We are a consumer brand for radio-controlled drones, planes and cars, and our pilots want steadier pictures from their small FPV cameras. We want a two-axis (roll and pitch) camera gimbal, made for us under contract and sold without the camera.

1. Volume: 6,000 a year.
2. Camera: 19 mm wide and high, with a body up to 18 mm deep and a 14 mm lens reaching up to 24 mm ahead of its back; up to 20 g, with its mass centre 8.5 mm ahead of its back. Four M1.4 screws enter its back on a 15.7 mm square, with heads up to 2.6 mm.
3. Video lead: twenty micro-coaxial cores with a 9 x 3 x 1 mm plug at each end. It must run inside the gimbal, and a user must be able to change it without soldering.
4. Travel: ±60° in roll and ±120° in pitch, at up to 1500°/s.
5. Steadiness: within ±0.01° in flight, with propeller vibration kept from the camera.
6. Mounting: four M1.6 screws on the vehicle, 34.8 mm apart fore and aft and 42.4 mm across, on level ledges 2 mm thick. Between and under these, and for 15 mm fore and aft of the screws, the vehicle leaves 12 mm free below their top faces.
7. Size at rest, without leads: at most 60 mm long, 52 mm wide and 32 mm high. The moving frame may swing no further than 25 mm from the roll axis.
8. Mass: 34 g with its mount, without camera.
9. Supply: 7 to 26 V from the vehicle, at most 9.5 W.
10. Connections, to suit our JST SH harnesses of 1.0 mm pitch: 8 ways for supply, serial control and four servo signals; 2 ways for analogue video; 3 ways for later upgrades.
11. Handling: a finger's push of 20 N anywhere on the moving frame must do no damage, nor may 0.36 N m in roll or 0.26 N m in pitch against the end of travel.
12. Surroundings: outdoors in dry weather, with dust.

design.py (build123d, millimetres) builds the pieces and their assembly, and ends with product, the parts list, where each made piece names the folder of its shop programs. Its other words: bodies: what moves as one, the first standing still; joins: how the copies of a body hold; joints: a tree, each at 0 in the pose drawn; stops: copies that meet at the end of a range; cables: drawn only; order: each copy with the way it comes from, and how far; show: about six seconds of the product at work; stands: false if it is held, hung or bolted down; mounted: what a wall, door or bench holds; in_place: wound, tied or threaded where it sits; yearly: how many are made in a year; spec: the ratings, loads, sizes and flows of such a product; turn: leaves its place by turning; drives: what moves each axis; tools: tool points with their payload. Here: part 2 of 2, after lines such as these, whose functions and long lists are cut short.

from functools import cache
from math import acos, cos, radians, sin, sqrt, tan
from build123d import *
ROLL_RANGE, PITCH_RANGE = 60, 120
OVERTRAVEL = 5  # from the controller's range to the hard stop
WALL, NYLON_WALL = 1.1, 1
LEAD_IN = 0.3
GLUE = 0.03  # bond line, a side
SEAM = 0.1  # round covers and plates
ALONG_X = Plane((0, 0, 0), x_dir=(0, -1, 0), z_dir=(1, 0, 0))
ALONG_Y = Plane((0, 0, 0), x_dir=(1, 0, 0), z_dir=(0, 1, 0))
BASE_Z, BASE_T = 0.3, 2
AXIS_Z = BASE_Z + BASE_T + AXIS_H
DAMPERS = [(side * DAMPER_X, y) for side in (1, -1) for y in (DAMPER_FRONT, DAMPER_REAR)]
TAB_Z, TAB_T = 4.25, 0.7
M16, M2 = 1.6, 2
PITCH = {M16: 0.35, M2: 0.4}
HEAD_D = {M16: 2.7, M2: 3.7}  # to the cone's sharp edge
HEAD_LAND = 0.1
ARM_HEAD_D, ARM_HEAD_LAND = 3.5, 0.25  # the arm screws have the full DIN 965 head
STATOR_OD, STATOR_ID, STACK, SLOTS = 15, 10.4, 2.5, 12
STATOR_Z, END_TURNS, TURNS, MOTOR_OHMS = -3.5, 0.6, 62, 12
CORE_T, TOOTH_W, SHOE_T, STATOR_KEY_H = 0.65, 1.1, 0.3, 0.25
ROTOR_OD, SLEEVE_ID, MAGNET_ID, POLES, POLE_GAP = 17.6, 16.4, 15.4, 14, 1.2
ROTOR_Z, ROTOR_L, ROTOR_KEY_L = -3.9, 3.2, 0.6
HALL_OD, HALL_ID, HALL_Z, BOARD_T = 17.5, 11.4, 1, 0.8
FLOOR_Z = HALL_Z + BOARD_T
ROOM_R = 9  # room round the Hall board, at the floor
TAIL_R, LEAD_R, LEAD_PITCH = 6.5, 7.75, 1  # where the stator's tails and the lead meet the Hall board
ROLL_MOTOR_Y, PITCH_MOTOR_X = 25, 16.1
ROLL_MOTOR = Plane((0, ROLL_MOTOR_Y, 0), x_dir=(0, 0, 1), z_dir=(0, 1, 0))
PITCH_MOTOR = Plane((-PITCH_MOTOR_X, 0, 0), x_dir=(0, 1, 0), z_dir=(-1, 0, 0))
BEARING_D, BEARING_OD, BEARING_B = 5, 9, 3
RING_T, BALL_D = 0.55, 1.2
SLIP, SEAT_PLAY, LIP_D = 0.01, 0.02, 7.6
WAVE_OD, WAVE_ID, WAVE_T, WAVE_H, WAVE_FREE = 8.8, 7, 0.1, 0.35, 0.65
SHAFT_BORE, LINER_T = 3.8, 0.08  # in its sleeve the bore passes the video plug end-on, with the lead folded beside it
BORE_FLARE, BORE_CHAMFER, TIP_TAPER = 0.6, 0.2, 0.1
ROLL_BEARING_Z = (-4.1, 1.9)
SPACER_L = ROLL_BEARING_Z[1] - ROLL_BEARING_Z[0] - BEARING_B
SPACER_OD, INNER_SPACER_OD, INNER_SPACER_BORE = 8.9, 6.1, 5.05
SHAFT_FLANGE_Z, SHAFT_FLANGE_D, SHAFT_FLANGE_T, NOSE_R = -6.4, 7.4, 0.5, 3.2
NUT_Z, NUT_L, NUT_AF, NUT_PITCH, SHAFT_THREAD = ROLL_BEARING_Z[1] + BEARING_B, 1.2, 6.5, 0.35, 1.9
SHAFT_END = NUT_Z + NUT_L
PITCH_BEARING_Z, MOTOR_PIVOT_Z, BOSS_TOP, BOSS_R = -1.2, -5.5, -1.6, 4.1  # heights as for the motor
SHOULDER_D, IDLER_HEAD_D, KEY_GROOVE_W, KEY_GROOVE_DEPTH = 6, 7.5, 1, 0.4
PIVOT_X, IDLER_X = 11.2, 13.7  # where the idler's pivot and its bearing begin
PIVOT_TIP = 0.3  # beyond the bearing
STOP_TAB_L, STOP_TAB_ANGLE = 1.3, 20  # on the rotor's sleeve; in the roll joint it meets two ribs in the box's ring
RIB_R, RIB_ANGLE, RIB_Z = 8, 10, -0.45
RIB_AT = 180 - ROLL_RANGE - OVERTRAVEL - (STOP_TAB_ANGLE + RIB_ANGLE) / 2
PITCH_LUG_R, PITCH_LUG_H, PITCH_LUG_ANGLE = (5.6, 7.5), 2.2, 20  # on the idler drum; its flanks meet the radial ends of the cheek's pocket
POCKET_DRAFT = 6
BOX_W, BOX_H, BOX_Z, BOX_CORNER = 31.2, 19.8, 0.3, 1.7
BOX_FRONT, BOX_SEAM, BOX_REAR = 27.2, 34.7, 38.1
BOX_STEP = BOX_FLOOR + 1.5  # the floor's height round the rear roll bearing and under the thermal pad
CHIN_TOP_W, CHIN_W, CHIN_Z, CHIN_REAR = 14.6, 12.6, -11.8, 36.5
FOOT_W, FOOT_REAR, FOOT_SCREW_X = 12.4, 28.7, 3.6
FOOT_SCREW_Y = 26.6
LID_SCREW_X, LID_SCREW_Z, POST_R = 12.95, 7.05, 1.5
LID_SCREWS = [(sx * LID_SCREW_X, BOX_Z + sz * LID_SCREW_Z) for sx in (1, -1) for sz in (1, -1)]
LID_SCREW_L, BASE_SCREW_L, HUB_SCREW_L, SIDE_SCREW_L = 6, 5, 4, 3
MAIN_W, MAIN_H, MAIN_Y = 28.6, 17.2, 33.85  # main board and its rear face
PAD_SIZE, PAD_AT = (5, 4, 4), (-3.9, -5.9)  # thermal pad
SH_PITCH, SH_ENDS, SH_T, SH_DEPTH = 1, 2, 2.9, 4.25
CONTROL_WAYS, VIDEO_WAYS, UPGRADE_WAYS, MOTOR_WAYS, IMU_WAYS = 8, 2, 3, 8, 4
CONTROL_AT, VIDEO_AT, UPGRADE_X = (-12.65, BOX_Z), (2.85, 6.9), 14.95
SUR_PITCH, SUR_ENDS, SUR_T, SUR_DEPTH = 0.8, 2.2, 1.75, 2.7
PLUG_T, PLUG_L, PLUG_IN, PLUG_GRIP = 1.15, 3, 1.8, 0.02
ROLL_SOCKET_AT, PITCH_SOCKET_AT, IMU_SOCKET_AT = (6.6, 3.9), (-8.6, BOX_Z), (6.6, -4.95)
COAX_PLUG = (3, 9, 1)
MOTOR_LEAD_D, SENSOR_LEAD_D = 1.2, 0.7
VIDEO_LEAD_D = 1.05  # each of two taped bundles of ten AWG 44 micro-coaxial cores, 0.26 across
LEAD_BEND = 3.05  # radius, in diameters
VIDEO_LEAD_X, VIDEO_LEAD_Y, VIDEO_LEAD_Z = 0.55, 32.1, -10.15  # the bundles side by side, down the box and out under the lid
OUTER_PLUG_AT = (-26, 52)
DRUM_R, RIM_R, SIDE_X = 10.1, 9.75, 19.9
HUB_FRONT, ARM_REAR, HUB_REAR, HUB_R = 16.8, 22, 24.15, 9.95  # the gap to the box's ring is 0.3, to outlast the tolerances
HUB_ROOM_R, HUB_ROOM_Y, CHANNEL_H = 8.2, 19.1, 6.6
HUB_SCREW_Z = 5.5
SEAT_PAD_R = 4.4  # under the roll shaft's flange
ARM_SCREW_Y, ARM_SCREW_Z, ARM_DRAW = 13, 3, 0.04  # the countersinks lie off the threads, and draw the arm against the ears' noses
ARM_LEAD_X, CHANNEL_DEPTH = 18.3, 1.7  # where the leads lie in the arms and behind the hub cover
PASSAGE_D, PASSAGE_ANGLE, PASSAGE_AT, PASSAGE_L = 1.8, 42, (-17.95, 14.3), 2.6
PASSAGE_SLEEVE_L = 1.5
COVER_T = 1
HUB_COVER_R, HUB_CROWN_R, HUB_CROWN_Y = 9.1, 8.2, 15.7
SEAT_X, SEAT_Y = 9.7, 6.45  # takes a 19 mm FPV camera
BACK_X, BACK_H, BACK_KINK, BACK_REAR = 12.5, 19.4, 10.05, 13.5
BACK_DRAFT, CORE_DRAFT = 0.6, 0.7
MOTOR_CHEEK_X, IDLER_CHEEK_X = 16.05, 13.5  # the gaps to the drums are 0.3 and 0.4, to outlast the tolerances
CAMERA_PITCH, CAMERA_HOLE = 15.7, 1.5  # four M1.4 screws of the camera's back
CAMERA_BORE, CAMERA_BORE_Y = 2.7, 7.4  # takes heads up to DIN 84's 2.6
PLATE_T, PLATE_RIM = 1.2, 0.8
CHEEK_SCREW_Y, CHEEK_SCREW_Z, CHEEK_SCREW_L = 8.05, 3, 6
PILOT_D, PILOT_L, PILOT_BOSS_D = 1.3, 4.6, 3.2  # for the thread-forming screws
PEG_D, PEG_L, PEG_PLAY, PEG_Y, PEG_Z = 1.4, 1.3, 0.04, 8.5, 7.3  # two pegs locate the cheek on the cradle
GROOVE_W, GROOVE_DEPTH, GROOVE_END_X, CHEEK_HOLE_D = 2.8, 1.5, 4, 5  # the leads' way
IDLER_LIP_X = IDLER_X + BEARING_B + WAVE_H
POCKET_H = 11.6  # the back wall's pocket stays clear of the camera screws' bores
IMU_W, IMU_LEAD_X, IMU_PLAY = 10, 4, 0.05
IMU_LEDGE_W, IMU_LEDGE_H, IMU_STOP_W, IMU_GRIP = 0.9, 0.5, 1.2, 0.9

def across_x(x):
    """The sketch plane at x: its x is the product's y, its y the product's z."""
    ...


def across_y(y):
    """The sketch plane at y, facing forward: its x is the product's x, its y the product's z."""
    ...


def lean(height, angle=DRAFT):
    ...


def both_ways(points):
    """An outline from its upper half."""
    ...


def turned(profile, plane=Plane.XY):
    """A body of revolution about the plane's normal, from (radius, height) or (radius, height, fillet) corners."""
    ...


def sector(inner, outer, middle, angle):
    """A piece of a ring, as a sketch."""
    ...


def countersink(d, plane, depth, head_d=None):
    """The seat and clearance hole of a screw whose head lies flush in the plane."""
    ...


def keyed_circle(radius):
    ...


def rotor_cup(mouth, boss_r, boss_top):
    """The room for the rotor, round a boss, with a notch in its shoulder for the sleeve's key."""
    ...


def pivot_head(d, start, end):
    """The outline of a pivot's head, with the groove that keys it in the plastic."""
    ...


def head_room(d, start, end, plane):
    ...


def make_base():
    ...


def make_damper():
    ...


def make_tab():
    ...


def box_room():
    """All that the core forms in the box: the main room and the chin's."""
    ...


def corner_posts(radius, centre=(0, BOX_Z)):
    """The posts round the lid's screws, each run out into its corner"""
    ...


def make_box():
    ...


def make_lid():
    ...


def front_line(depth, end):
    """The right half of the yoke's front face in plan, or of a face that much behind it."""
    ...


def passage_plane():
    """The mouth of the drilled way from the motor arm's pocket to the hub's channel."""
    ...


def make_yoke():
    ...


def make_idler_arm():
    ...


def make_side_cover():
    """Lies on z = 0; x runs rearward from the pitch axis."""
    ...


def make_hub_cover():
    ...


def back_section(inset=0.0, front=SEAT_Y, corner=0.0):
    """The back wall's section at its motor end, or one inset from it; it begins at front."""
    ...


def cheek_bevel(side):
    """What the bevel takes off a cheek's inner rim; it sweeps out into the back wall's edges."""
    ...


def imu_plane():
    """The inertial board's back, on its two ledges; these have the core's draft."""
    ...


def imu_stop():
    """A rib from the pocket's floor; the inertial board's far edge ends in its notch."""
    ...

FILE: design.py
def cradle_room():
    """What the long core forms in the back wall: the inertial board's pocket, the cheek's recess and the cable groove.

    The board slides in between the pocket's walls on two ledges, which leave room behind it for the lead's solder joints."""
    mouth, depth = BACK_X - PLATE_T, BACK_X - PLATE_T + SEAT_X + NYLON_WALL
    thinner = lean(2 * BACK_X, BACK_DRAFT)
    rear, top = BACK_REAR - NYLON_WALL - thinner, POCKET_H / 2
    with BuildPart(mode=Mode.PRIVATE) as room:
        with BuildSketch(across_x(mouth)):
            Polygon(*both_ways([(rear, top - IMU_LEDGE_W), (rear - IMU_LEDGE_H, top - IMU_LEDGE_W), (rear - IMU_LEDGE_H, top), (SEAT_Y + NYLON_WALL, top)]), align=None)
            with Locations((CHEEK_SCREW_Y - 1, CHEEK_SCREW_Z), (CHEEK_SCREW_Y - 1, -CHEEK_SCREW_Z)):
                SlotOverall(PILOT_BOSS_D + 2, PILOT_BOSS_D, mode=Mode.SUBTRACT)
        extrude(amount=-depth, taper=CORE_DRAFT)
        add(imu_stop(), mode=Mode.SUBTRACT)
        extrude(across_x(mouth) * back_section(PLATE_RIM + thinner, SEAT_Y - 1), PLATE_T, dir=(1, 0, 0))
        with BuildSketch(across_y(SEAT_Y - 1)):
            Polygon(*both_ways([(BACK_X, GROOVE_W / 2 + 0.1), (GROOVE_END_X, GROOVE_W / 2 - 0.15)]), align=None)
        extrude(amount=-2.5)
    return room.part


def camera_holes():
    return [(sx * CAMERA_PITCH / 2, sz * CAMERA_PITCH / 2) for sx in (1, -1) for sz in (1, -1)]


@cache
def make_cradle():
    with BuildPart() as cradle:
        add(turned([(0, -MOTOR_CHEEK_X), (DRUM_R - 0.1, -MOTOR_CHEEK_X), (DRUM_R, -BACK_X), (DRUM_R - 0.1, -SEAT_X), (0, -SEAT_X)], ALONG_X))
        extrude(across_x(-BACK_X) * back_section(front=0), 2 * BACK_X, dir=(1, 0, 0), taper=BACK_DRAFT)
        with Locations((-SEAT_X, SEAT_Y, 0)):
            Box(2 * BOX_W, BOX_W, BOX_W, align=(Align.MIN, Align.MAX, Align.CENTER), mode=Mode.SUBTRACT)
        add(cheek_bevel(-1), mode=Mode.SUBTRACT)
        add(cradle_room(), mode=Mode.SUBTRACT)
        add(PITCH_MOTOR.location * rotor_cup(MOTOR_CHEEK_X - PITCH_MOTOR_X, BOSS_R, BOSS_TOP), mode=Mode.SUBTRACT)
        add(head_room(SHOULDER_D, MOTOR_PIVOT_Z, BOSS_TOP, PITCH_MOTOR), mode=Mode.SUBTRACT)
        for x, z in camera_holes():
            add(turned([(0, SEAT_Y), (CAMERA_HOLE / 2, SEAT_Y), (CAMERA_HOLE / 2, CAMERA_BORE_Y), (CAMERA_BORE / 2, CAMERA_BORE_Y), (CAMERA_BORE / 2, BACK_REAR), (0, BACK_REAR)],
                       ALONG_Y.shift_origin((x, 0, z))), mode=Mode.SUBTRACT)
        for up in (1, -1):
            with Locations(Plane((BACK_X - PLATE_T, CHEEK_SCREW_Y, up * CHEEK_SCREW_Z), z_dir=(1, 0, 0))):
                CounterSinkHole(PILOT_D / 2, M16 / 2 + 0.05, PILOT_L, 90)
            with Locations(Plane((BACK_X - PLATE_T, PEG_Y, up * PEG_Z), z_dir=(1, 0, 0))):
                Hole((PEG_D + PEG_PLAY) / 2, PEG_L + 0.2)
    return cradle.part


def cheek_pocket():
    """The pitch lug's way; its ends are the stops"""
    with BuildPart(mode=Mode.PRIVATE) as pocket:
        with BuildSketch(across_x(IDLER_CHEEK_X)) as outline:
            add(sector(IDLER_HEAD_D / 2 + 1.2, DRUM_R - 1.2, 180, PITCH_LUG_ANGLE + 2 * (PITCH_RANGE + OVERTRAVEL)))
            with Locations((SEAT_Y - NYLON_WALL, 0)):
                Rectangle(8, BOX_W, align=(Align.MIN, Align.CENTER), mode=Mode.SUBTRACT)
            fillet(outline.vertices().filter_by(lambda v: v.X > 0), 0.5)
        extrude(amount=SEAT_X + 1.2 - IDLER_CHEEK_X, taper=POCKET_DRAFT)
    return pocket.part


def cheek_groove():
    """The leads' way from the pivot to the back wall."""
    with BuildPart(mode=Mode.PRIVATE) as groove:
        with BuildSketch(across_x(SEAT_X)):
            Circle(CHEEK_HOLE_D / 2)
            Rectangle(BACK_KINK, GROOVE_W, align=(Align.MIN, Align.CENTER))
        extrude(amount=GROOVE_DEPTH)
    return groove.part


@cache
def make_idler_cheek():
    thinner = lean(2 * BACK_X, BACK_DRAFT)
    with BuildPart() as cheek:
        add(turned([(0, SEAT_X), (DRUM_R - 0.1, SEAT_X), (DRUM_R, BACK_X), (DRUM_R, IDLER_CHEEK_X), (0, IDLER_CHEEK_X)], ALONG_X))
        extrude(across_x(SEAT_X) * back_section(thinner, 0), BACK_X - SEAT_X, dir=(1, 0, 0))
        with Locations((BACK_X, SEAT_Y - SEAM, 0)):
            Box(BOX_W, BOX_W, BOX_W, align=(Align.MAX, Align.MIN, Align.CENTER), mode=Mode.SUBTRACT)
        extrude(across_x(BACK_X) * back_section(PLATE_RIM + thinner + SEAM, SEAT_Y - 1), PLATE_T, dir=(-1, 0, 0))
        add(cheek_bevel(1), mode=Mode.SUBTRACT)
        add(cheek_pocket(), mode=Mode.SUBTRACT)
        add(cheek_groove(), mode=Mode.SUBTRACT)
        add(head_room(IDLER_HEAD_D, PIVOT_X, IDLER_CHEEK_X, ALONG_X), mode=Mode.SUBTRACT)
        plate, peg = BACK_X - PLATE_T, PEG_D / 2
        board = imu_plane().from_local_coords((IMU_W / 2, 0, BOARD_T + IMU_PLAY)).Y
        for up in (1, -1):
            add(countersink(M16, Plane((IDLER_CHEEK_X, CHEEK_SCREW_Y, up * CHEEK_SCREW_Z), z_dir=(1, 0, 0)), 3), mode=Mode.SUBTRACT)
            add(turned([(0, 0), (peg, 0), (peg, PEG_L - LEAD_IN), (peg - LEAD_IN / 2, PEG_L), (0, PEG_L)], Plane((plate, PEG_Y, up * PEG_Z), z_dir=(-1, 0, 0))))
            # a finger keeps the inertial board's near corner on its ledge
            with BuildSketch(Plane.XY.offset(up * (POCKET_H - IMU_LEDGE_W - 4 * SEAM) / 2)):
                Polygon((plate, board - 0.9), (plate, board), (plate - IMU_GRIP + LEAD_IN, board), (plate - IMU_GRIP, board - LEAD_IN / 2), (plate - IMU_GRIP, board - 0.9), align=None)
            extrude(amount=IMU_LEDGE_W / 2, both=True)
    return cheek.part


# ---------------------------------------------------------------- shaft, nut, spacers and pivots

def journal(shoulder, end):
    """The outline of a bearing's journal from its shoulder, round its tapered tip and into the bore."""
    r, bore = (BEARING_D - SLIP) / 2, SHAFT_BORE / 2
    return [(r, shoulder), (r, end - LEAD_IN), (r - TIP_TAPER, end), (bore + BORE_CHAMFER, end), (bore, end - BORE_CHAMFER)]


def make_motor_shaft():
    """The roll shaft: a hollow bolt through the hub, both inner rings and their spacer. Its nut clamps them all against its flange."""
    front, flange, bore = SHAFT_FLANGE_Z - SHAFT_FLANGE_T, SHAFT_FLANGE_D / 2, SHAFT_BORE / 2
    with BuildPart() as shaft:
        with BuildSketch(Plane.XZ):
            Polygon((bore + BORE_FLARE, front), (flange, front), (flange, SHAFT_FLANGE_Z), *journal(SHAFT_FLANGE_Z, SHAFT_END), (bore, front + BORE_FLARE), align=None)
        revolve(axis=Axis.Z)
    return shaft.part


def make_shaft_nut():
    """M5 x 0.35, tightened to 0.3 N m with thread locker. It clamps the inner rings only, so no force of it passes the balls."""
    with BuildPart() as nut:
        with BuildSketch():
            RegularPolygon(NUT_AF / 2, 6, major_radius=False)
            Circle(BEARING_D / 2, mode=Mode.SUBTRACT)
        extrude(amount=NUT_L)
    return nut.part


def make_inner_spacer():
    with BuildPart() as spacer:
        Cylinder(INNER_SPACER_OD / 2, SPACER_L, align=(Align.CENTER, Align.CENTER, Align.MIN))
        Hole(INNER_SPACER_BORE / 2)
    return spacer.part


def make_bearing_spacer():
    """Between the roll joint's outer rings, with the wave washer."""
    with BuildPart() as spacer:
        Cylinder(SPACER_OD / 2, SPACER_L - WAVE_H, align=(Align.CENTER, Align.CENTER, Align.MIN))
        Hole(LIP_D / 2)
    return spacer.part


def make_motor_pivot():
    """Its shoulder bears on the pitch motor's bearing, where the idler's wave washer keeps it."""
    head, bore = pivot_head(SHOULDER_D, MOTOR_PIVOT_Z, BOSS_TOP)[:-1], SHAFT_BORE / 2
    with BuildPart() as pivot:
        with BuildSketch(Plane.XZ):
            Polygon(*head, (SHOULDER_D / 2, PITCH_BEARING_Z), *journal(PITCH_BEARING_Z, PITCH_BEARING_Z + BEARING_B + PIVOT_TIP), (bore, MOTOR_PIVOT_Z), align=None)
        revolve(axis=Axis.Z)
    return pivot.part


def make_idler_pivot():
    """Its heights are the product's x; its shoulder bears on the idler bearing."""
    head, bore = pivot_head(IDLER_HEAD_D, PIVOT_X, IDLER_CHEEK_X), SHAFT_BORE / 2
    with BuildPart() as pivot:
        with BuildSketch(Plane.XZ):
            Polygon((bore + BORE_FLARE, PIVOT_X), *head, (SHOULDER_D / 2, IDLER_CHEEK_X), (SHOULDER_D / 2, IDLER_X), *journal(IDLER_X, IDLER_X + BEARING_B + PIVOT_TIP),
                    (bore, PIVOT_X + BORE_FLARE), align=None)
        revolve(axis=Axis.Z)
    return pivot.part


# ---------------------------------------------------------------- circuit boards

def make_main_board():
    """Seen from the lid; its corners clear the screw posts."""
    with BuildPart() as board:
        with BuildSketch():
            Rectangle(MAIN_W, MAIN_H)
            add(corner_posts(POST_R + 0.15, (0, 0)), mode=Mode.SUBTRACT)
        extrude(amount=BOARD_T)
    return board.part


def make_hall_board():
    """An arc whose ends stand against the two ribs, so that its pads lie in the lead's window."""
    with BuildPart() as board:
        extrude(sector(HALL_ID / 2, HALL_OD / 2, 0, 2 * RIB_AT - RIB_ANGLE - 0.6), BOARD_T, dir=(0, 0, 1))
    return board.part


def make_inertial_board():
    """Its upper and lower edges follow the pocket's draft."""
    near_half, far_half = [POCKET_H / 2 - IMU_PLAY - lean(SEAM + depth, CORE_DRAFT) for depth in (0, IMU_W)]
    with BuildPart() as board:
        with BuildSketch() as outline:
            Polygon(*both_ways([(IMU_W / 2, near_half), (-IMU_W / 2, far_half)]), align=None)
            fillet(outline.vertices(), 0.3)
        extrude(amount=BOARD_T)
    return board.part


# ---------------------------------------------------------------- bought pieces

def make_stator():
    with BuildPart() as stator:
        with BuildSketch():
            Circle(STATOR_OD / 2)
            Circle(STATOR_OD / 2 - SHOE_T, mode=Mode.SUBTRACT)
            with PolarLocations(STATOR_OD / 2, SLOTS, 180 / SLOTS):
                Rectangle(2, 0.9, mode=Mode.SUBTRACT)
            with PolarLocations((STATOR_OD + STATOR_ID) / 4, SLOTS):
                Rectangle((STATOR_OD - STATOR_ID) / 2 - 0.4, TOOTH_W)
            Circle(STATOR_ID / 2 + CORE_T)
            add(keyed_circle(STATOR_ID / 2), mode=Mode.SUBTRACT)
        extrude(amount=STACK)
    return stator.part


def make_windings():
    inner, outer = STATOR_ID / 2 + CORE_T, STATOR_OD / 2 - SHOE_T - 0.15
    with BuildPart() as coil:
        with BuildSketch(Plane.YZ.offset(inner)):
            with Locations((0, STACK / 2)):
                RectangleRounded(TOOTH_W + 2 * END_TURNS, STACK + 2 * END_TURNS, END_TURNS)
                Rectangle(TOOTH_W, STACK, mode=Mode.SUBTRACT)
        extrude(amount=outer - inner)
    with BuildPart() as windings:
        with PolarLocations(0, SLOTS):
            add(coil.part)
    return windings.part


def make_rotor_sleeve():
    """A strip of its wall runs on at both ends: a key toward its housing, and the stop tab toward the stator's."""
    with BuildPart() as sleeve:
        with BuildSketch(Plane.XY.offset(-ROTOR_KEY_L)):
            Circle(ROTOR_OD / 2)
            Circle(SLEEVE_ID / 2, mode=Mode.SUBTRACT)
        extrude(amount=ROTOR_KEY_L + ROTOR_L + STOP_TAB_L)
        rest = sector(MAGNET_ID / 2, ROTOR_OD, 0, 360 - STOP_TAB_ANGLE)
        extrude(rest, ROTOR_KEY_L, dir=(0, 0, -1), mode=Mode.SUBTRACT)
        extrude(Pos(0, 0, ROTOR_L) * rest, STOP_TAB_L, dir=(0, 0, 1), mode=Mode.SUBTRACT)
    return sleeve.part


def make_magnet_ring():
    """One magnet a pole, bonded in the sleeve, with gaps that keep the cogging low."""
    with BuildPart() as magnets:
        with BuildSketch():
            Circle(SLEEVE_ID / 2)
            Circle(MAGNET_ID / 2, mode=Mode.SUBTRACT)
            with PolarLocations(MAGNET_ID / 2, POLES):
                Rectangle(ROTOR_OD - MAGNET_ID, POLE_GAP, mode=Mode.SUBTRACT)
        extrude(amount=ROTOR_L)
    return magnets.part


def make_motor_bearing_inner():
    with BuildPart() as ring:
        with BuildSketch(Plane.XZ) as section:
            with Locations((BEARING_D / 2, 0)):
                Rectangle(RING_T, BEARING_B, align=(Align.MIN, Align.MIN))
            chamfer(section.vertices().group_by(Axis.X)[0], 0.1)
            with Locations(((BEARING_D + BEARING_OD) / 4, BEARING_B / 2)):
                Circle(BALL_D / 2 + 0.03, mode=Mode.SUBTRACT)
        revolve(axis=Axis.Z)
    return ring.part


def make_motor_bearing_outer():
    outside, shield = BEARING_OD / 2, (BEARING_OD - BEARING_D) / 2 - RING_T - 0.15
    with BuildPart() as ring:
        with BuildSketch(Plane.XZ) as section:
            with Locations((outside, 0)):
                Rectangle(RING_T, BEARING_B, align=(Align.MAX, Align.MIN))
            chamfer(section.vertices().group_by(Axis.X)[-1], 0.1)
            with Locations((outside - 0.1, 0.3), (outside - 0.1, BEARING_B - 0.3)):
                Rectangle(shield, 0.15, align=(Align.MAX, Align.CENTER))
            with Locations(((BEARING_D + BEARING_OD) / 4, BEARING_B / 2)):
                Circle(BALL_D / 2)
        revolve(axis=Axis.Z)
    return ring.part


def make_idler_bearing_inner():
    return make_motor_bearing_inner()


def make_idler_bearing_outer():
    return make_motor_bearing_outer()


def make_wave_washer():
    """Three waves, drawn at its working height."""
    wave, turns = (WAVE_H - WAVE_T) / 2, [radians(10 * k) for k in range(36)]
    rims = [Edge.make_spline([(d / 2 * cos(a), d / 2 * sin(a), wave + wave * cos(3 * a)) for a in turns], periodic=True) for d in (WAVE_ID, WAVE_OD)]
    with BuildPart() as washer:
        extrude(Face.make_surface_from_curves(*rims), amount=WAVE_T, dir=(0, 0, 1))
    return washer.part


def screw(d, length, head_d=None, land=HEAD_LAND):
    """Countersunk, with a six-lobe recess; the top of its head lies on z = 0."""
    head, recess = (head_d or HEAD_D[d]) / 2, 0.44 * d
    with BuildPart() as body:
        with BuildSketch(Plane.XZ):
            Polygon((0, 0), (head - land, 0), (head - land, -land), (d / 2, d / 2 - head), (d / 2, 0.2 - length), (d / 2 - 0.2, -length), (0, -length), align=None)
        revolve(axis=Axis.Z)
        with BuildSketch():
            Circle(recess)
            with PolarLocations(1.05 * recess, 6):
                Circle(0.36 * recess, mode=Mode.SUBTRACT)
        extrude(amount=-0.33 * d, mode=Mode.SUBTRACT)
    return body.part


def make_lid_screw():
    return screw(M16, LID_SCREW_L)


def make_base_screw():
    return screw(M2, BASE_SCREW_L)


def make_cover_screw():
    return screw(M16, HUB_SCREW_L)


def make_arm_screw():
    return screw(M16, SIDE_SCREW_L, ARM_HEAD_D, ARM_HEAD_LAND)


def make_cheek_screw():
    return screw(M16, CHEEK_SCREW_L)


def sh_socket(ways):
    """A JST SH header; its mouth looks along +z."""
    width = ways * SH_PITCH + SH_ENDS
    with BuildPart() as socket:
        Box(width, SH_T, SH_DEPTH, align=(Align.CENTER, Align.CENTER, Align.MIN))
        with BuildSketch(Plane.XY.offset(SH_DEPTH)):
            Rectangle(width - 1.6, SH_T - 0.9)
            with Locations((0, 0.3)):
                Rectangle(width - 0.9, 0.5)  # keyways
            with Locations((width / 2, -SH_T / 2), (-width / 2, -SH_T / 2)):
                Rectangle(0.7, 2.4)
        extrude(amount=0.9 - SH_DEPTH, mode=Mode.SUBTRACT)
        with BuildSketch():
            with Locations((0, 0.3)):
                with GridLocations(SH_PITCH, 0, ways, 1):
                    Rectangle(0.2, 0.5)
        extrude(amount=SH_DEPTH - 1.2)
    return socket.part


def make_control_socket():
    return sh_socket(CONTROL_WAYS)


def make_video_socket():
    return sh_socket(VIDEO_WAYS)


def make_upgrade_socket():
    return sh_socket(UPGRADE_WAYS)


def plug_section(ways, grip=0.0):
    with BuildSketch(mode=Mode.PRIVATE) as section:
        Rectangle(ways * SUR_PITCH + 0.4 + grip, PLUG_T + grip)
        with Locations((0, 0.25)):
            Rectangle(ways * SUR_PITCH + 1, 0.4)  # keys
    return section.sketch


def sur_socket(ways):
    """A JST SUR side-entry header; its mouth lies on z = 0 and looks along +z."""
    with BuildPart() as socket:
        Box(ways * SUR_PITCH + SUR_ENDS, SUR_T, SUR_DEPTH, align=(Align.CENTER, Align.CENTER, Align.MAX))
        extrude(plug_section(ways), PLUG_IN, dir=(0, 0, -1), mode=Mode.SUBTRACT)
    return socket.part


def sur_plug(ways):
    with BuildPart() as plug:
        extrude(Pos(0, 0, -PLUG_IN) * plug_section(ways, PLUG_GRIP), PLUG_L, dir=(0, 0, 1))
        chamfer(plug.edges().group_by(Axis.Z)[0].filter_by(Axis.X).sort_by(SortBy.LENGTH)[-2:], 0.1)
    return plug.part


def make_motor_socket():
    return sur_socket(MOTOR_WAYS)


def make_motor_plug():
    return sur_plug(MOTOR_WAYS)


def make_sensor_socket():
    return sur_socket(IMU_WAYS)


def make_sensor_plug():
    return sur_plug(IMU_WAYS)


def lead_sleeve(bore, length):
    with BuildPart() as sleeve:
        Cylinder(bore / 2 - GLUE / 2, length, align=(Align.CENTER, Align.CENTER, Align.MIN))
        Hole(bore / 2 - LINER_T)
    return sleeve.part


def make_shaft_sleeve():
    return lead_sleeve(SHAFT_BORE, SHAFT_END - SHAFT_FLANGE_Z + SHAFT_FLANGE_T - BORE_FLARE - LEAD_IN)


def make_pivot_sleeve():
    return lead_sleeve(SHAFT_BORE, IDLER_X + BEARING_B + PIVOT_TIP - PIVOT_X - BORE_FLARE - LEAD_IN)


def make_passage_sleeve():
    return lead_sleeve(PASSAGE_D, PASSAGE_SLEEVE_L)


def make_thermal_pad():
    """Drawn free; squeezed by a fifth, it takes the main board's heat to the box and holds the board against the lid's fingers."""
    with BuildPart() as pad:
        Box(*PAD_SIZE)
    return pad.part

def make_lead_anchor():
    """A bead of silicone over the video lead, in the box's chin; a pull on the lead ends here, short of the joints. It peels off for a new lead."""
    bend = LEAD_BEND * VIDEO_LEAD_D
    with BuildPart() as bead:
        with BuildSketch(across_y(BOX_SEAM - 0.1)):
            with Locations((0, CHIN_Z + WALL)):
                Ellipse(2.5, 1.9)
        extrude(amount=1.2)
        add(box_room(), mode=Mode.INTERSECT)
        with BuildSketch(Plane((0, VIDEO_LEAD_Y + bend, VIDEO_LEAD_Z), x_dir=(1, 0, 0), z_dir=(0, -1, 0))):
            SlotCenterToCenter(2 * VIDEO_LEAD_X, VIDEO_LEAD_D + 0.04)
        revolve(axis=Axis((0, VIDEO_LEAD_Y + bend, VIDEO_LEAD_Z + bend), (1, 0, 0)), mode=Mode.SUBTRACT)
    return bead.part


def make_video_plug():
    """A micro-coaxial plug; its lead enters at x = 0 from +x."""
    length, width, thick = COAX_PLUG
    with BuildPart() as plug:
        with BuildSketch():
            Polygon(*both_ways([(0, 1), (-length / 3, width / 2), (-2 * length / 3, width / 2), (-2 * length / 3, width / 2 - 0.8), (-length, width / 2 - 0.8)]), align=None)
        extrude(amount=thick / 2, both=True)
    return plug.part


# ---------------------------------------------------------------- places

UP = Pos(0, 0, AXIS_Z)
MOTORS = (ROLL_MOTOR, PITCH_MOTOR)
MAIN_BOARD = Plane((0, MAIN_Y - BOARD_T, BOX_Z), x_dir=(-1, 0, 0), z_dir=(0, 1, 0))
SUR_Y = MAIN_Y - BOARD_T - SUR_T / 2
CAMERA_PLUG_AT = (6.4, SEAT_Y - COAX_PLUG[2] / 2, 0)  # it lies on the seat until a camera is fitted
FLOOR = COAX_PLUG[2] / 2 - AXIS_Z


def place(origin, z_dir, x_dir=None):
    return UP * Plane(origin, x_dir=x_dir, z_dir=z_dir).location


def on_motor(motor, height):
    return UP * motor.location * Pos(0, 0, height)


def inner_socket(at):
    """The mouth of a socket on the main board's front; it looks toward the roll axis."""
    way = -1 if at[0] > 0 else 1
    return place((at[0] + way * SUR_DEPTH / 2, SUR_Y, at[1]), (way, 0, 0), (0, 0, way))


def lead(d, finish, *corners):
    """A cable along (body, x, y, z) corners, each rounded to a little over three diameters."""
    points = [Vector(x, y, z + AXIS_Z) for _, x, y, z in corners]
    ways = [(b - a).normalized() for a, b in zip(points, points[1:])]
    through = [(corners[0][0], points[0], ways[0])]
    for (body, *_), point, before, after in zip(corners[1:], points[1:], ways, ways[1:]):
        reach = LEAD_BEND * d * tan(radians(before.get_angle(after)) / 2)
        through += [(body, point - before * reach, before), (body, point + after * reach, after)] if reach > 0.05 else [(body, point, after)]
    through.append((corners[-1][0], points[-1], ways[-1]))
    return {"d": d, "finish": finish, "through": [[body, [round(v, 2) for v in point], [round(v, 3) for v in way]] for body, point, way in through]}


def stator_tails(body, motor):
    return [lead(0.3, "copper", *[(body, *motor.from_local_coords((TAIL_R, k * LEAD_PITCH, z))) for z in (STATOR_Z + STACK + END_TURNS, HALL_Z)]) for k in (-1, 0, 1)]


def plug_tail(at):
    return (at[0] - (1 if at[0] > 0 else -1) * (SUR_DEPTH / 2 + PLUG_L - PLUG_IN), SUR_Y, at[1])


def through_yoke(side, z, course, drop):
    """The corners of a lead from an elbow to the box, where it turns at y = drop; course: its (x, z) before, in and behind the roll shaft."""
    (kink, elbow), crown = front_line(CHANNEL_DEPTH, ARM_LEAD_X), HUB_CROWN_Y + COVER_T + MOTOR_LEAD_D / 2
    return [("yoke", side * elbow[0], elbow[1], z), ("yoke", side * kink[0], kink[1], z), ("yoke", side * (HUB_ROOM_R - 0.6), kink[1], z), ("yoke", side * (SEAT_PAD_R + 0.6), crown, z),
            *[(body, x, y, height) for body, y, (x, height) in zip(("yoke", "yoke", "frame"), (crown, (crown + drop) / 2, drop), course)]]


def video_bundle(up, course):
    """Half of the video lead, from plug to plug; its slack lies in a loop in the idler drum."""
    z, x, (plug_x, plug_y, _), (end_x, end_y) = up * 0.8, -up * VIDEO_LEAD_X, CAMERA_PLUG_AT, OUTER_PLUG_AT
    loop = [("yoke", ARM_LEAD_X, y, up * height) for y, height in ((0.6, 0.8), (-6.3, 0.6), (-5.6, 7.2), (3.2, 7.1), (7.1, 0.9))]
    return lead(VIDEO_LEAD_D, "black plastic", ("cradle", plug_x, plug_y, up * VIDEO_LEAD_X), ("cradle", SEAT_X - 0.5, plug_y, z), ("cradle", SEAT_X + 1, 0.6, z),
                *loop, *through_yoke(1, up * 0.9, course, VIDEO_LEAD_Y), *[("frame", x, VIDEO_LEAD_Y, height) for height in (-4.5, VIDEO_LEAD_Z)],
                ("frame", x, BOX_REAR + 6 + x / 4, VIDEO_LEAD_Z), ("frame", x - 5, end_y + x, VIDEO_LEAD_Z - 3), ("frame", end_x + 7, end_y + x, FLOOR + 0.05), ("frame", end_x, end_y + x, FLOOR + 0.05))


if __name__ == "__main__":
    top = BASE_Z + BASE_T
    damper, tab, side_cover = make_damper(), make_tab(), make_side_cover()
    stator, windings, sleeve, magnets = make_stator(), make_windings(), make_rotor_sleeve(), make_magnet_ring()
    hall_board, wave_washer = make_hall_board(), make_wave_washer()
    bearings = [*[on_motor(ROLL_MOTOR, z) for z in ROLL_BEARING_Z], on_motor(PITCH_MOTOR, PITCH_BEARING_Z)]
    inner, outer, motor_socket, motor_plug, video_plug = make_motor_bearing_inner(), make_motor_bearing_outer(), make_motor_socket(), make_motor_plug(), make_video_plug()
    lid_screw, base_screw, cover_screw, arm_screw, cheek_screw = make_lid_screw(), make_base_screw(), make_cover_screw(), make_arm_screw(), make_cheek_screw()
    assembly = Compound(children=[
        Pos(0, 0, BASE_Z) * make_base(),  # Base-1
        *[Pos(x, y, top) * damper for x, y in DAMPERS],  # Damper
        *[Pos(x, y, top + TAB_Z) * Rot(0, 0, 0 if x > 0 else 180) * tab for x, y in DAMPERS],  # Tab
        *[Pos(side * FOOT_SCREW_X, FOOT_SCREW_Y, BASE_Z) * Rot(180, 0, 0) * base_screw for side in (1, -1)],  # Base screw
        UP * make_box(),  # Box-1
        UP * make_lid(),  # Lid-1
        *[place((x, BOX_REAR, z), (0, 1, 0)) * lid_screw for x, z in LID_SCREWS],  # Lid screw
        UP * MAIN_BOARD.location * make_main_board(),  # Main board-1
        UP * Pos(PAD_AT[0], (BOX_STEP + MAIN_Y - BOARD_T) / 2, PAD_AT[1]) * make_thermal_pad(),  # Thermal pad-1
        UP * make_lead_anchor(),  # Lead anchor-1
        place((CONTROL_AT[0], MAIN_Y, CONTROL_AT[1]), (0, 1, 0), (0, 0, -1)) * make_control_socket(),  # Control socket-1
        place((VIDEO_AT[0], MAIN_Y, VIDEO_AT[1]), (0, 1, 0), (-1, 0, 0)) * make_video_socket(),  # Video socket-1
        place((UPGRADE_X - SH_DEPTH, MAIN_Y + SH_T / 2, BOX_Z), (1, 0, 0), (0, 0, -1)) * make_upgrade_socket(),  # Upgrade socket-1
        *[inner_socket(at) * motor_socket for at in (ROLL_SOCKET_AT, PITCH_SOCKET_AT)],  # Motor socket
        *[inner_socket(at) * motor_plug for at in (ROLL_SOCKET_AT, PITCH_SOCKET_AT)],  # Motor plug
        inner_socket(IMU_SOCKET_AT) * make_sensor_socket(),  # Sensor socket-1
        inner_socket(IMU_SOCKET_AT) * make_sensor_plug(),  # Sensor plug-1
        *[on_motor(motor, STATOR_Z) * stator for motor in MOTORS],  # Stator
        *[on_motor(motor, STATOR_Z) * windings for motor in MOTORS],  # Windings
        *[on_motor(motor, ROTOR_Z) * sleeve for motor in MOTORS],  # Rotor sleeve
        *[on_motor(motor, ROTOR_Z) * magnets for motor in MOTORS],  # Magnet ring
        *[on_motor(motor, FLOOR_Z) * Rot(180, 0, 0) * hall_board for motor in MOTORS],  # Hall board
        on_motor(ROLL_MOTOR, 0) * make_motor_shaft(),  # Motor shaft-1
        on_motor(PITCH_MOTOR, 0) * make_motor_pivot(),  # Motor pivot-1
        *[seat * outer for seat in bearings],  # Motor bearing outer
        *[seat * inner for seat in bearings],  # Motor bearing inner
        on_motor(ROLL_MOTOR, ROLL_BEARING_Z[0] + BEARING_B) * make_bearing_spacer(),  # Bearing spacer-1
        on_motor(ROLL_MOTOR, ROLL_BEARING_Z[0] + BEARING_B) * make_inner_spacer(),  # Inner spacer-1
        on_motor(ROLL_MOTOR, ROLL_BEARING_Z[1] - WAVE_H) * wave_washer,  # Wave washer-1
        place((IDLER_LIP_X - WAVE_H, 0, 0), (1, 0, 0)) * wave_washer,  # Wave washer-2
        on_motor(ROLL_MOTOR, NUT_Z) * make_shaft_nut(),  # Shaft nut-1
        on_motor(ROLL_MOTOR, SHAFT_FLANGE_Z - SHAFT_FLANGE_T + BORE_FLARE) * make_shaft_sleeve(),  # Shaft sleeve-1
        UP * make_yoke(),  # Yoke-1
        UP * passage_plane().offset(-PASSAGE_SLEEVE_L).location * make_passage_sleeve(),  # Passage sleeve-1
        UP * make_hub_cover(),  # Hub cover-1
        *[place((0, HUB_CROWN_Y, up * HUB_SCREW_Z), (0, -1, 0)) * cover_screw for up in (1, -1)],  # Cover screw
        UP * make_idler_arm(),  # Idler arm-1
        *[place((SIDE_X - COVER_T, ARM_SCREW_Y, up * ARM_SCREW_Z), (1, 0, 0)) * arm_screw for up in (1, -1)],  # Arm screw
        place((IDLER_X, 0, 0), (1, 0, 0)) * make_idler_bearing_outer(),  # Idler bearing outer-1
        place((IDLER_X, 0, 0), (1, 0, 0)) * make_idler_bearing_inner(),  # Idler bearing inner-1
        *[place((side * (SIDE_X - COVER_T), 0, 0), (side, 0, 0), (0, 1, 0)) * side_cover for side in (1, -1)],  # Side cover
        UP * make_cradle(),  # Cradle-1
        UP * make_idler_cheek(),  # Idler cheek-1
        UP * ALONG_X.location * make_idler_pivot(),  # Idler pivot-1
        place((PIVOT_X + BORE_FLARE, 0, 0), (1, 0, 0)) * make_pivot_sleeve(),  # Pivot sleeve-1
        *[place((IDLER_CHEEK_X, CHEEK_SCREW_Y, up * CHEEK_SCREW_Z), (1, 0, 0)) * cheek_screw for up in (1, -1)],  # Cheek screw
        UP * imu_plane().location * make_inertial_board(),  # Inertial board-1
        place(CAMERA_PLUG_AT, (0, -1, 0), (1, 0, 0)) * video_plug,  # Video plug-1
        UP * Pos(*OUTER_PLUG_AT, FLOOR) * video_plug,  # Video plug-2
    ])


PAINT, PLASTIC = "#4b4b4e paint", "#4b4b4e plastic"
MOTOR = f"frameless outer-rotor gimbal motor {ROTOR_OD} x {ROTOR_L}, {SLOTS} slots, {POLES} poles, N35H magnets, {TURNS} turns a tooth, 6 V, {MOTOR_OHMS} ohm, 11 mN m/A, keyed, with stop tab"
BEARING = f"ball bearing MR95ZZ {BEARING_D} x {BEARING_OD} x {BEARING_B}"
FRONT, REAR, NEAR, FAR, BELOW = [0, -1, 0], [0, 1, 0], [1, 0, 0], [-1, 0, 0], [0, 0, -1]


def made(name, material, finish, **words):
    return {name: {"folder": name.lower().replace(" ", "_"), "material": material, "finish": finish, **words}}


def bought(name, what, material, finish, grams, **words):
    return {name: {"bought": what, "material": material, "finish": finish, "grams": grams, **words}}


def bought_screw(name, d, length, grams, forming=False, head_d=None):
    kind, start = "thread-forming screw for plastics" if forming else "screw", (d - (head_d or HEAD_D[d])) / 2
    thread = {"male": True, "d": d, "pitch": -0.5 if forming else PITCH[d], "from": [0, 0, start], "to": [0, 0, -length]}
    what = f"countersunk Torx {kind} M{d} x {length}" + ("" if head_d else ", small head") + ("" if forming else ", with locking patch")
    return {name: {"bought": what, "material": "steel", "finish": "blackened steel", "grams": grams, "threads": [thread]}}


def put(way, travel, *copies):
    return {"put": list(copies), "from": way, "travel": travel}


def stator_steps(n, way):
    return [put(way, 10, f"Hall board-{n}"), put(way, 10, f"Stator-{n}", f"Windings-{n}")]


def rotor(n):
    return [f"Rotor sleeve-{n}", f"Magnet ring-{n}"]


def stator_side(n):
    return [f"Stator-{n}", f"Windings-{n}", f"Hall board-{n}"]


def bearing(n):
    return [f"Motor bearing outer-{n}", f"Motor bearing inner-{n}"]


def motor_joins(n, fixed, moving):
    return [[f"Stator-{n}", fixed, "glue"], [f"Hall board-{n}", fixed, "glue"], [f"Rotor sleeve-{n}", moving, "glue"]]


def nut_thread(male, start, end):
    return [{"male": male, "d": BEARING_D, "pitch": NUT_PITCH, "from": [0, 0, start], "to": [0, 0, end]}]


def copies(name, count):
    return [f"{name}-{k + 1}" for k in range(count)]


product = {
    "name": "Two-axis FPV camera gimbal",
    "yearly": 6000,
    "pieces": {
        **made("Base", "aluminium 6061-T6", "#2f2f32 paint"),
        **made("Damper", "silicone", "#2c2c2c rubber"),
        **made("Tab", "stainless steel 304", "stainless steel"),
        **made("Box", "magnesium AZ91D", PAINT),
        **made("Lid", "PC-ABS", PLASTIC),
        **made("Yoke", "magnesium AZ91D", PAINT),
        **made("Idler arm", "magnesium AZ91D", PAINT),
        **made("Hub cover", "PC-ABS", PLASTIC),
        **made("Side cover", "PC-ABS", PLASTIC),
        **made("Cradle", "PA6-GF30", PLASTIC),
        **made("Idler cheek", "PA6-GF30", PLASTIC),
        **made("Motor shaft", "aluminium 7075-T6", "aluminium", threads=nut_thread(True, SHAFT_END - SHAFT_THREAD, SHAFT_END)),
        **made("Shaft nut", "brass C360", "brass", threads=nut_thread(False, 0, NUT_L)),
        **made("Inner spacer", "stainless steel 303", "stainless steel"),
        **made("Bearing spacer", "aluminium 6061-T6", "aluminium"),
        **made("Motor pivot", "aluminium 7075-T6", "aluminium"),
        **made("Idler pivot", "stainless steel 303", "stainless steel"),
        **made("Main board", "FR4", "green"),
        **made("Hall board", "FR4", "green"),
        **made("Inertial board", "FR4", "green"),
        **bought("Stator", MOTOR, "laminated silicon steel", "steel", 0.97),
        **bought("Windings", MOTOR, "copper", "copper", 0.54),
        **bought("Rotor sleeve", MOTOR, "low-carbon steel", "zinc steel", 0.83),
        **bought("Magnet ring", MOTOR, "sintered neodymium", "nickel", 0.4),
        **bought("Motor bearing outer", BEARING, "bearing steel", "ground steel", 0.4),
        **bought("Motor bearing inner", BEARING, "bearing steel", "ground steel", 0.18),
        **bought("Idler bearing outer", BEARING, "bearing steel", "ground steel", 0.4),
        **bought("Idler bearing inner", BEARING, "bearing steel", "ground steel", 0.18),
        **bought("Wave washer", f"wave spring washer for a {BEARING_OD} mm bearing, {WAVE_OD} x {WAVE_ID} x {WAVE_T}, {WAVE_FREE} free, 3.5 N at {WAVE_H}", "stainless spring steel 301", "bright steel", 0.02, flexible=True),
        **bought("Control socket", "JST SH header BM08B-SRSS-TB, 8 way, 50 V 1 A", "nylon", "white plastic", 0.15),
        **bought("Video socket", "JST SH header BM02B-SRSS-TB, 2 way, 50 V 1 A", "nylon", "white plastic", 0.06),
        **bought("Upgrade socket", "JST SH header SM03B-SRSS-TB, 3 way, 50 V 1 A", "nylon", "white plastic", 0.07),
        **bought("Motor socket", "JST SUR header SM08B-SURS-TF, 8 way", "nylon", "ivory plastic", 0.05),
        **bought("Motor plug", "JST SUR plug 08SUR-32S, 8 way, keyed", "nylon", "white plastic", 0.03),
        **bought("Sensor socket", "JST SUR header SM04B-SURS-TF, 4 way", "nylon", "ivory plastic", 0.03),
        **bought("Sensor plug", "JST SUR plug 04SUR-36L, 4 way, keyed", "nylon", "white plastic", 0.02),
        **bought("Shaft sleeve", f"thin-wall polyimide cable sleeve {SHAFT_BORE} x {LINER_T}", "plastic", "#c8841e plastic", 0.02),
        **bought("Pivot sleeve", f"thin-wall polyimide cable sleeve {SHAFT_BORE} x {LINER_T}", "plastic", "#c8841e plastic", 0.01),
        **bought("Passage sleeve", f"thin-wall polyimide cable sleeve {PASSAGE_D} x {LINER_T}", "plastic", "#c8841e plastic", 0.002),
        **bought("Thermal pad", "self-adhesive soft thermal gap pad 5 x 4 x 4, 6 W/m K", "silicone", "#8fa3b8 rubber", 0.24),
        **bought("Lead anchor", "neutral-cure silicone adhesive, one bead", "silicone", "white rubber", 0.01),
        **bought("Video plug", "micro-coaxial cable plug, 20 way", "plastic", "nickel", 0.06),
        **bought_screw("Lid screw", M16, LID_SCREW_L, 0.09),
        **bought_screw("Base screw", M2, BASE_SCREW_L, 0.13),
        **bought_screw("Cover screw", M16, HUB_SCREW_L, 0.06),
        **bought_screw("Arm screw", M16, SIDE_SCREW_L, 0.06, head_d=ARM_HEAD_D),
        **bought_screw("Cheek screw", M16, CHEEK_SCREW_L, 0.08, forming=True),
    },
    "bodies": {
        "frame": ["Base-1", "Box-1", "Bearing spacer-1", "Wave washer-1", *copies("Motor bearing outer", 2), *stator_side(1)],
        "yoke": ["Yoke-1", "Idler arm-1", "Hub cover-1", "Motor shaft-1", "Inner spacer-1", "Shaft nut-1", "Shaft sleeve-1", "Passage sleeve-1", "Motor bearing outer-3", "Idler bearing outer-1", "Wave washer-2",
                 *copies("Motor bearing inner", 2), *copies("Side cover", 2), *copies("Cover screw", 2), *copies("Arm screw", 2), *rotor(1), *stator_side(2)],
        "cradle": ["Cradle-1", "Idler cheek-1", "Motor pivot-1", "Idler pivot-1", "Pivot sleeve-1", "Motor bearing inner-3", "Idler bearing inner-1", "Inertial board-1", "Video plug-1",
                   *copies("Cheek screw", 2), *rotor(2)],
    },
    "joins": [
        *motor_joins(1, "Box-1", "Yoke-1"),
        *motor_joins(2, "Yoke-1", "Cradle-1"),
        # the rear roll bearing's retaining compound cures after the nut is tight, while the wave washer holds the preload
        *[[f"Motor bearing outer-{n}", housing, "glue"] for n, housing in ((1, "Box-1"), (2, "Box-1"), (3, "Yoke-1"))],
        ["Motor shaft-1", "Yoke-1", "glue"],
        # the cradle lies between its two bearings; the idler's outer ring slides, and its wave washer preloads both
        ["Cradle-1", "Motor pivot-1", "overmould"],
        ["Idler cheek-1", "Idler pivot-1", "overmould"],
        # a damper is stretched through the base's hole and over the tab's head, and springs back behind them
        *[[damper, "Base-1", "snap"] for damper in copies("Damper", 4)],
        *[[tab, damper, "snap"] for tab, damper in zip(copies("Tab", 4), copies("Damper", 4))],
        *[[socket, "Main board-1", "solder"] for socket in ("Control socket-1", "Video socket-1", "Upgrade socket-1", "Sensor socket-1", *copies("Motor socket", 2))],
        # the plugs hold by a friction lock, and come out by hand
        *[[f"{kind} plug-{n}", f"{kind} socket-{n}", "press"] for kind, n in (("Motor", 1), ("Motor", 2), ("Sensor", 1))],
        ["Shaft sleeve-1", "Motor shaft-1", "glue"],
        ["Pivot sleeve-1", "Idler pivot-1", "glue"],
        ["Passage sleeve-1", "Yoke-1", "glue"],
        ["Thermal pad-1", "Box-1", "glue"],
        ["Lead anchor-1", "Box-1", "glue"],
        ["Inertial board-1", "Cradle-1", "glue"],
        # the side covers' glue stays soft: they peel off for the arm's screws and the leads
        ["Side cover-1", "Idler arm-1", "glue"],
        ["Side cover-2", "Yoke-1", "glue"],
    ],
    "joints": [
        {"name": "roll", "type": "hinge", "on": "frame", "moves": "yoke", "at": [0, HUB_REAR, AXIS_Z], "axis": [0, 1, 0], "range": [-ROLL_RANGE, ROLL_RANGE]},
        {"name": "pitch", "type": "hinge", "on": "yoke", "moves": "cradle", "at": [0, 0, AXIS_Z], "axis": [1, 0, 0], "range": [-PITCH_RANGE, PITCH_RANGE]},
    ],
    # the ranges are the controller's; the hard stops lie beyond them
    "stops": [{"joint": joint, "at": way * (travel + OVERTRAVEL), "between": pair} for way in (1, -1)
              for joint, travel, pair in (("roll", ROLL_RANGE, ["Rotor sleeve-1", "Box-1"]), ("pitch", PITCH_RANGE, ["Idler cheek-1", "Idler arm-1"]))],
    "drives": [{"joint": joint, "by": [f"Stator-{n}", f"Magnet ring-{n}"], "rated": 0.003, "peak": 0.005, "speed": 1500, "brake": False} for n, joint in ((1, "roll"), (2, "pitch"))],
    "tools": [{"on": "Cradle-1", "at": [0, -2, AXIS_Z], "payload_kg": 0.02}],
    # Rails: 7 to 26 V, 1 A at most, from the vehicle on the control socket; 1.2 W at rest and 7 W with both motors stalled;
    #   a 1.5 A fuse, a series diode and the surge clamp U6 (33 V) stand before the converter, which bears 38 V;
    #   6 V, 1.1 A from the step-down converter U4, for both drivers and U5; 3.3 V, 0.1 A from U5, for the controller and the sensors.
    # Roll motor (0.3 A rated, 0.5 A at stall, as its plug bears): driver U2, by the roll lead; its Hall sensors reach the controller's ADC by the same lead.
    # Pitch motor (the same currents): driver U3, by the pitch lead through the roll shaft and the motor arm; its Hall sensors likewise.
    # Inertial sensor: the controller's I2C bus, by the sensor lead through the roll shaft, the idler arm and the pivot.
    # There is no brake, fan or stop button; the controller switches the drivers off at a stall.
    # A motor lead has seven cores (three phases, 3.3 V, two Hall signals, ground), the sensor lead four, each half of the video lead ten: each is one round cable here
    # Under the main board the cores lie loose, with 15 mm of slack, so that the board tilts out for its plugs; here the leads run straight to them
    # The video lead goes from the camera's plug the sensor lead's way, and out under the lid to its plug for the vehicle's transmitter, which feeds the camera.
    # The video socket serves only an analogue camera, whose three-core lead takes the video lead's place and ends on the pads TP1; that lead is left out
    "cables": [
        *stator_tails("frame", ROLL_MOTOR),
        *stator_tails("yoke", PITCH_MOTOR),
        lead(MOTOR_LEAD_D, "red plastic", ("frame", -2.6, ROLL_MOTOR_Y + FLOOR_Z, 7.2), ("frame", -2.6, SUR_Y, 7.2), ("frame", 2.4, SUR_Y, ROLL_SOCKET_AT[1]), ("frame", *plug_tail(ROLL_SOCKET_AT))),
        lead(MOTOR_LEAD_D, "red plastic", ("yoke", -PITCH_MOTOR_X - FLOOR_Z - MOTOR_LEAD_D / 2, LEAD_R, 0), ("yoke", -PITCH_MOTOR_X - FLOOR_Z - MOTOR_LEAD_D / 2, ROOM_R + 1, 0), ("yoke", -ARM_LEAD_X, ROOM_R + 3, 0),
             *through_yoke(-1, 0, ((0.1, -0.3), (0.7, 0.9), (0.3, 1.1)), SUR_Y), ("frame", -4.8, SUR_Y, BOX_Z), ("frame", *plug_tail(PITCH_SOCKET_AT))),
        lead(SENSOR_LEAD_D, "blue plastic", ("cradle", *imu_plane().from_local_coords((IMU_LEAD_X, 0, BOARD_T))), ("cradle", SEAT_X + 1.1, 1.1, 0),
             *[("yoke", ARM_LEAD_X, y, z) for y, z in ((1.1, 0), (4.2, -1.9), (7, 0))], *through_yoke(1, 0, ((1.2, 0.1), (1.2, -0.8), (0.9, 0.9)), SUR_Y),
             ("frame", 1.8, SUR_Y, IMU_SOCKET_AT[1]), ("frame", *plug_tail(IMU_SOCKET_AT))),
        video_bundle(1, ((-0.3, 1.7), (-1.2, -0.1), (-1.2, 0.5))),
        video_bundle(-1, ((-1.2, -1.7), (0.1, -0.1), (0.2, -0.4))),
    ],
    # The motor leads are bought with their plugs, go in from the box and are soldered through the windows behind the Hall boards.
    # The sensor lead is soldered to its board first, and pressed into its plug after threading. Here the plugs go in with the main board
    # The video lead is bought with both plugs. It goes in last, or comes out for a new one, with the covers off and the idler arm loosened:
    #   a plug passes roll shaft and pivot end-on, 3.2 across in 3.6, and leaves 1.3 on one side for its own cores and on the other for the other leads.
    # The hub cover goes on after the leads, and the cradle is turned up and down for its screws; here it goes on before the cradle
    "order": [
        {"group": "cheek", "steps": [{"put": ["Idler pivot-1"]}, put(FAR, 6, "Idler cheek-1"), put(NEAR, 8, "Pivot sleeve-1")]},
        {"group": "cradle", "steps": [{"put": ["Motor pivot-1"]}, put(NEAR, 12, "Cradle-1"), put(FAR, 10, *rotor(2)), put(NEAR, 14, "Inertial board-1"), put(NEAR, 6, "@cheek"),
                                      put(NEAR, 10, *copies("Cheek screw", 2)), put(FRONT, 18, "Video plug-1")]},
        {"group": "arm", "steps": [{"put": ["Idler arm-1"]}, put(FAR, 6, "Wave washer-2"), put(FAR, 6, "Idler bearing outer-1", "Idler bearing inner-1")]},
        {"group": "yoke", "steps": [
            {"put": ["Yoke-1"]}, put(REAR, 10, *rotor(1)), put(FRONT, 14, "Motor shaft-1"), put(REAR, 14, "Shaft sleeve-1"), put(NEAR, 10, *bearing(3)), *stator_steps(2, NEAR),
            put([round(v, 3) for v in passage_plane().z_dir], 6, "Passage sleeve-1"),
            {"put": ["Hub cover-1"], "path": [[0, -5, 0], [0, 0, 22]]}, put(FRONT, 30, *copies("Cover screw", 2)),
            {"put": ["@cradle"], "turn": {"at": [0, 0, AXIS_Z], "axis": [1, 0, 0], "angle": 115}, "from": NEAR, "travel": 42},
            put(NEAR, 8, "@arm"), put(NEAR, 6, *copies("Arm screw", 2)), put(NEAR, 4, "Side cover-1"), put(FAR, 4, "Side cover-2")]},
        {"group": "board", "steps": [
            {"put": ["Main board-1"]}, put(REAR, 6, "Control socket-1", "Video socket-1", "Upgrade socket-1"), put(FRONT, 4, *copies("Motor socket", 2), "Sensor socket-1"),
            {"put": ["Motor plug-1", "Sensor plug-1"], "path": [[-3, 0, 0], [0, -4, 0]]}, {"put": ["Motor plug-2"], "path": [[3, 0, 0], [0, -4, 0]]}]},
        {"put": ["Box-1"]}, *stator_steps(1, FRONT), put(REAR, 14, *bearing(1)), put(FRONT, 14, "@yoke"),
        put(REAR, 12, "Inner spacer-1"), put(REAR, 12, "Bearing spacer-1"), put(REAR, 12, "Wave washer-1"), put(REAR, 12, *bearing(2)), put(REAR, 10, "Shaft nut-1"),
        put(REAR, 10, "Thermal pad-1"), put(REAR, 8, "@board"), {"put": ["Lead anchor-1"], "in_place": "poured"}, put(REAR, 6, "Lid-1"), put(REAR, 8, *copies("Lid screw", 4)),
        put(BELOW, 5, "Base-1"), put(BELOW, 8, *copies("Base screw", 2)), put(BELOW, 15, *copies("Damper", 4)),
        put(NEAR, 8, "Tab-1", "Tab-2"), put(FAR, 8, "Tab-3", "Tab-4"), put(REAR, 5, "Video plug-2"),
    ],
    "show": [
        {"move": {"pitch": 70}, "seconds": 1},
        {"move": {"pitch": -90}, "seconds": 1.5},
        {"move": {"pitch": 0, "roll": 30}, "seconds": 1},
        {"move": {"roll": -30}, "seconds": 1.2},
        {"move": {"roll": 15, "pitch": 30}, "seconds": 0.8},
        {"move": {"roll": 0, "pitch": 0}, "seconds": 0.7},
    ],
    "stands": False,
    "mounted": copies("Tab", 4),
    "spec": {"grams": 34, "volts": 26, "watts": 9.5,
             "loads": [{"joint": "roll", "newton_metres": 0.36}, {"joint": "pitch", "newton_metres": 0.26}]},  # a finger's 20 N against the stops
}
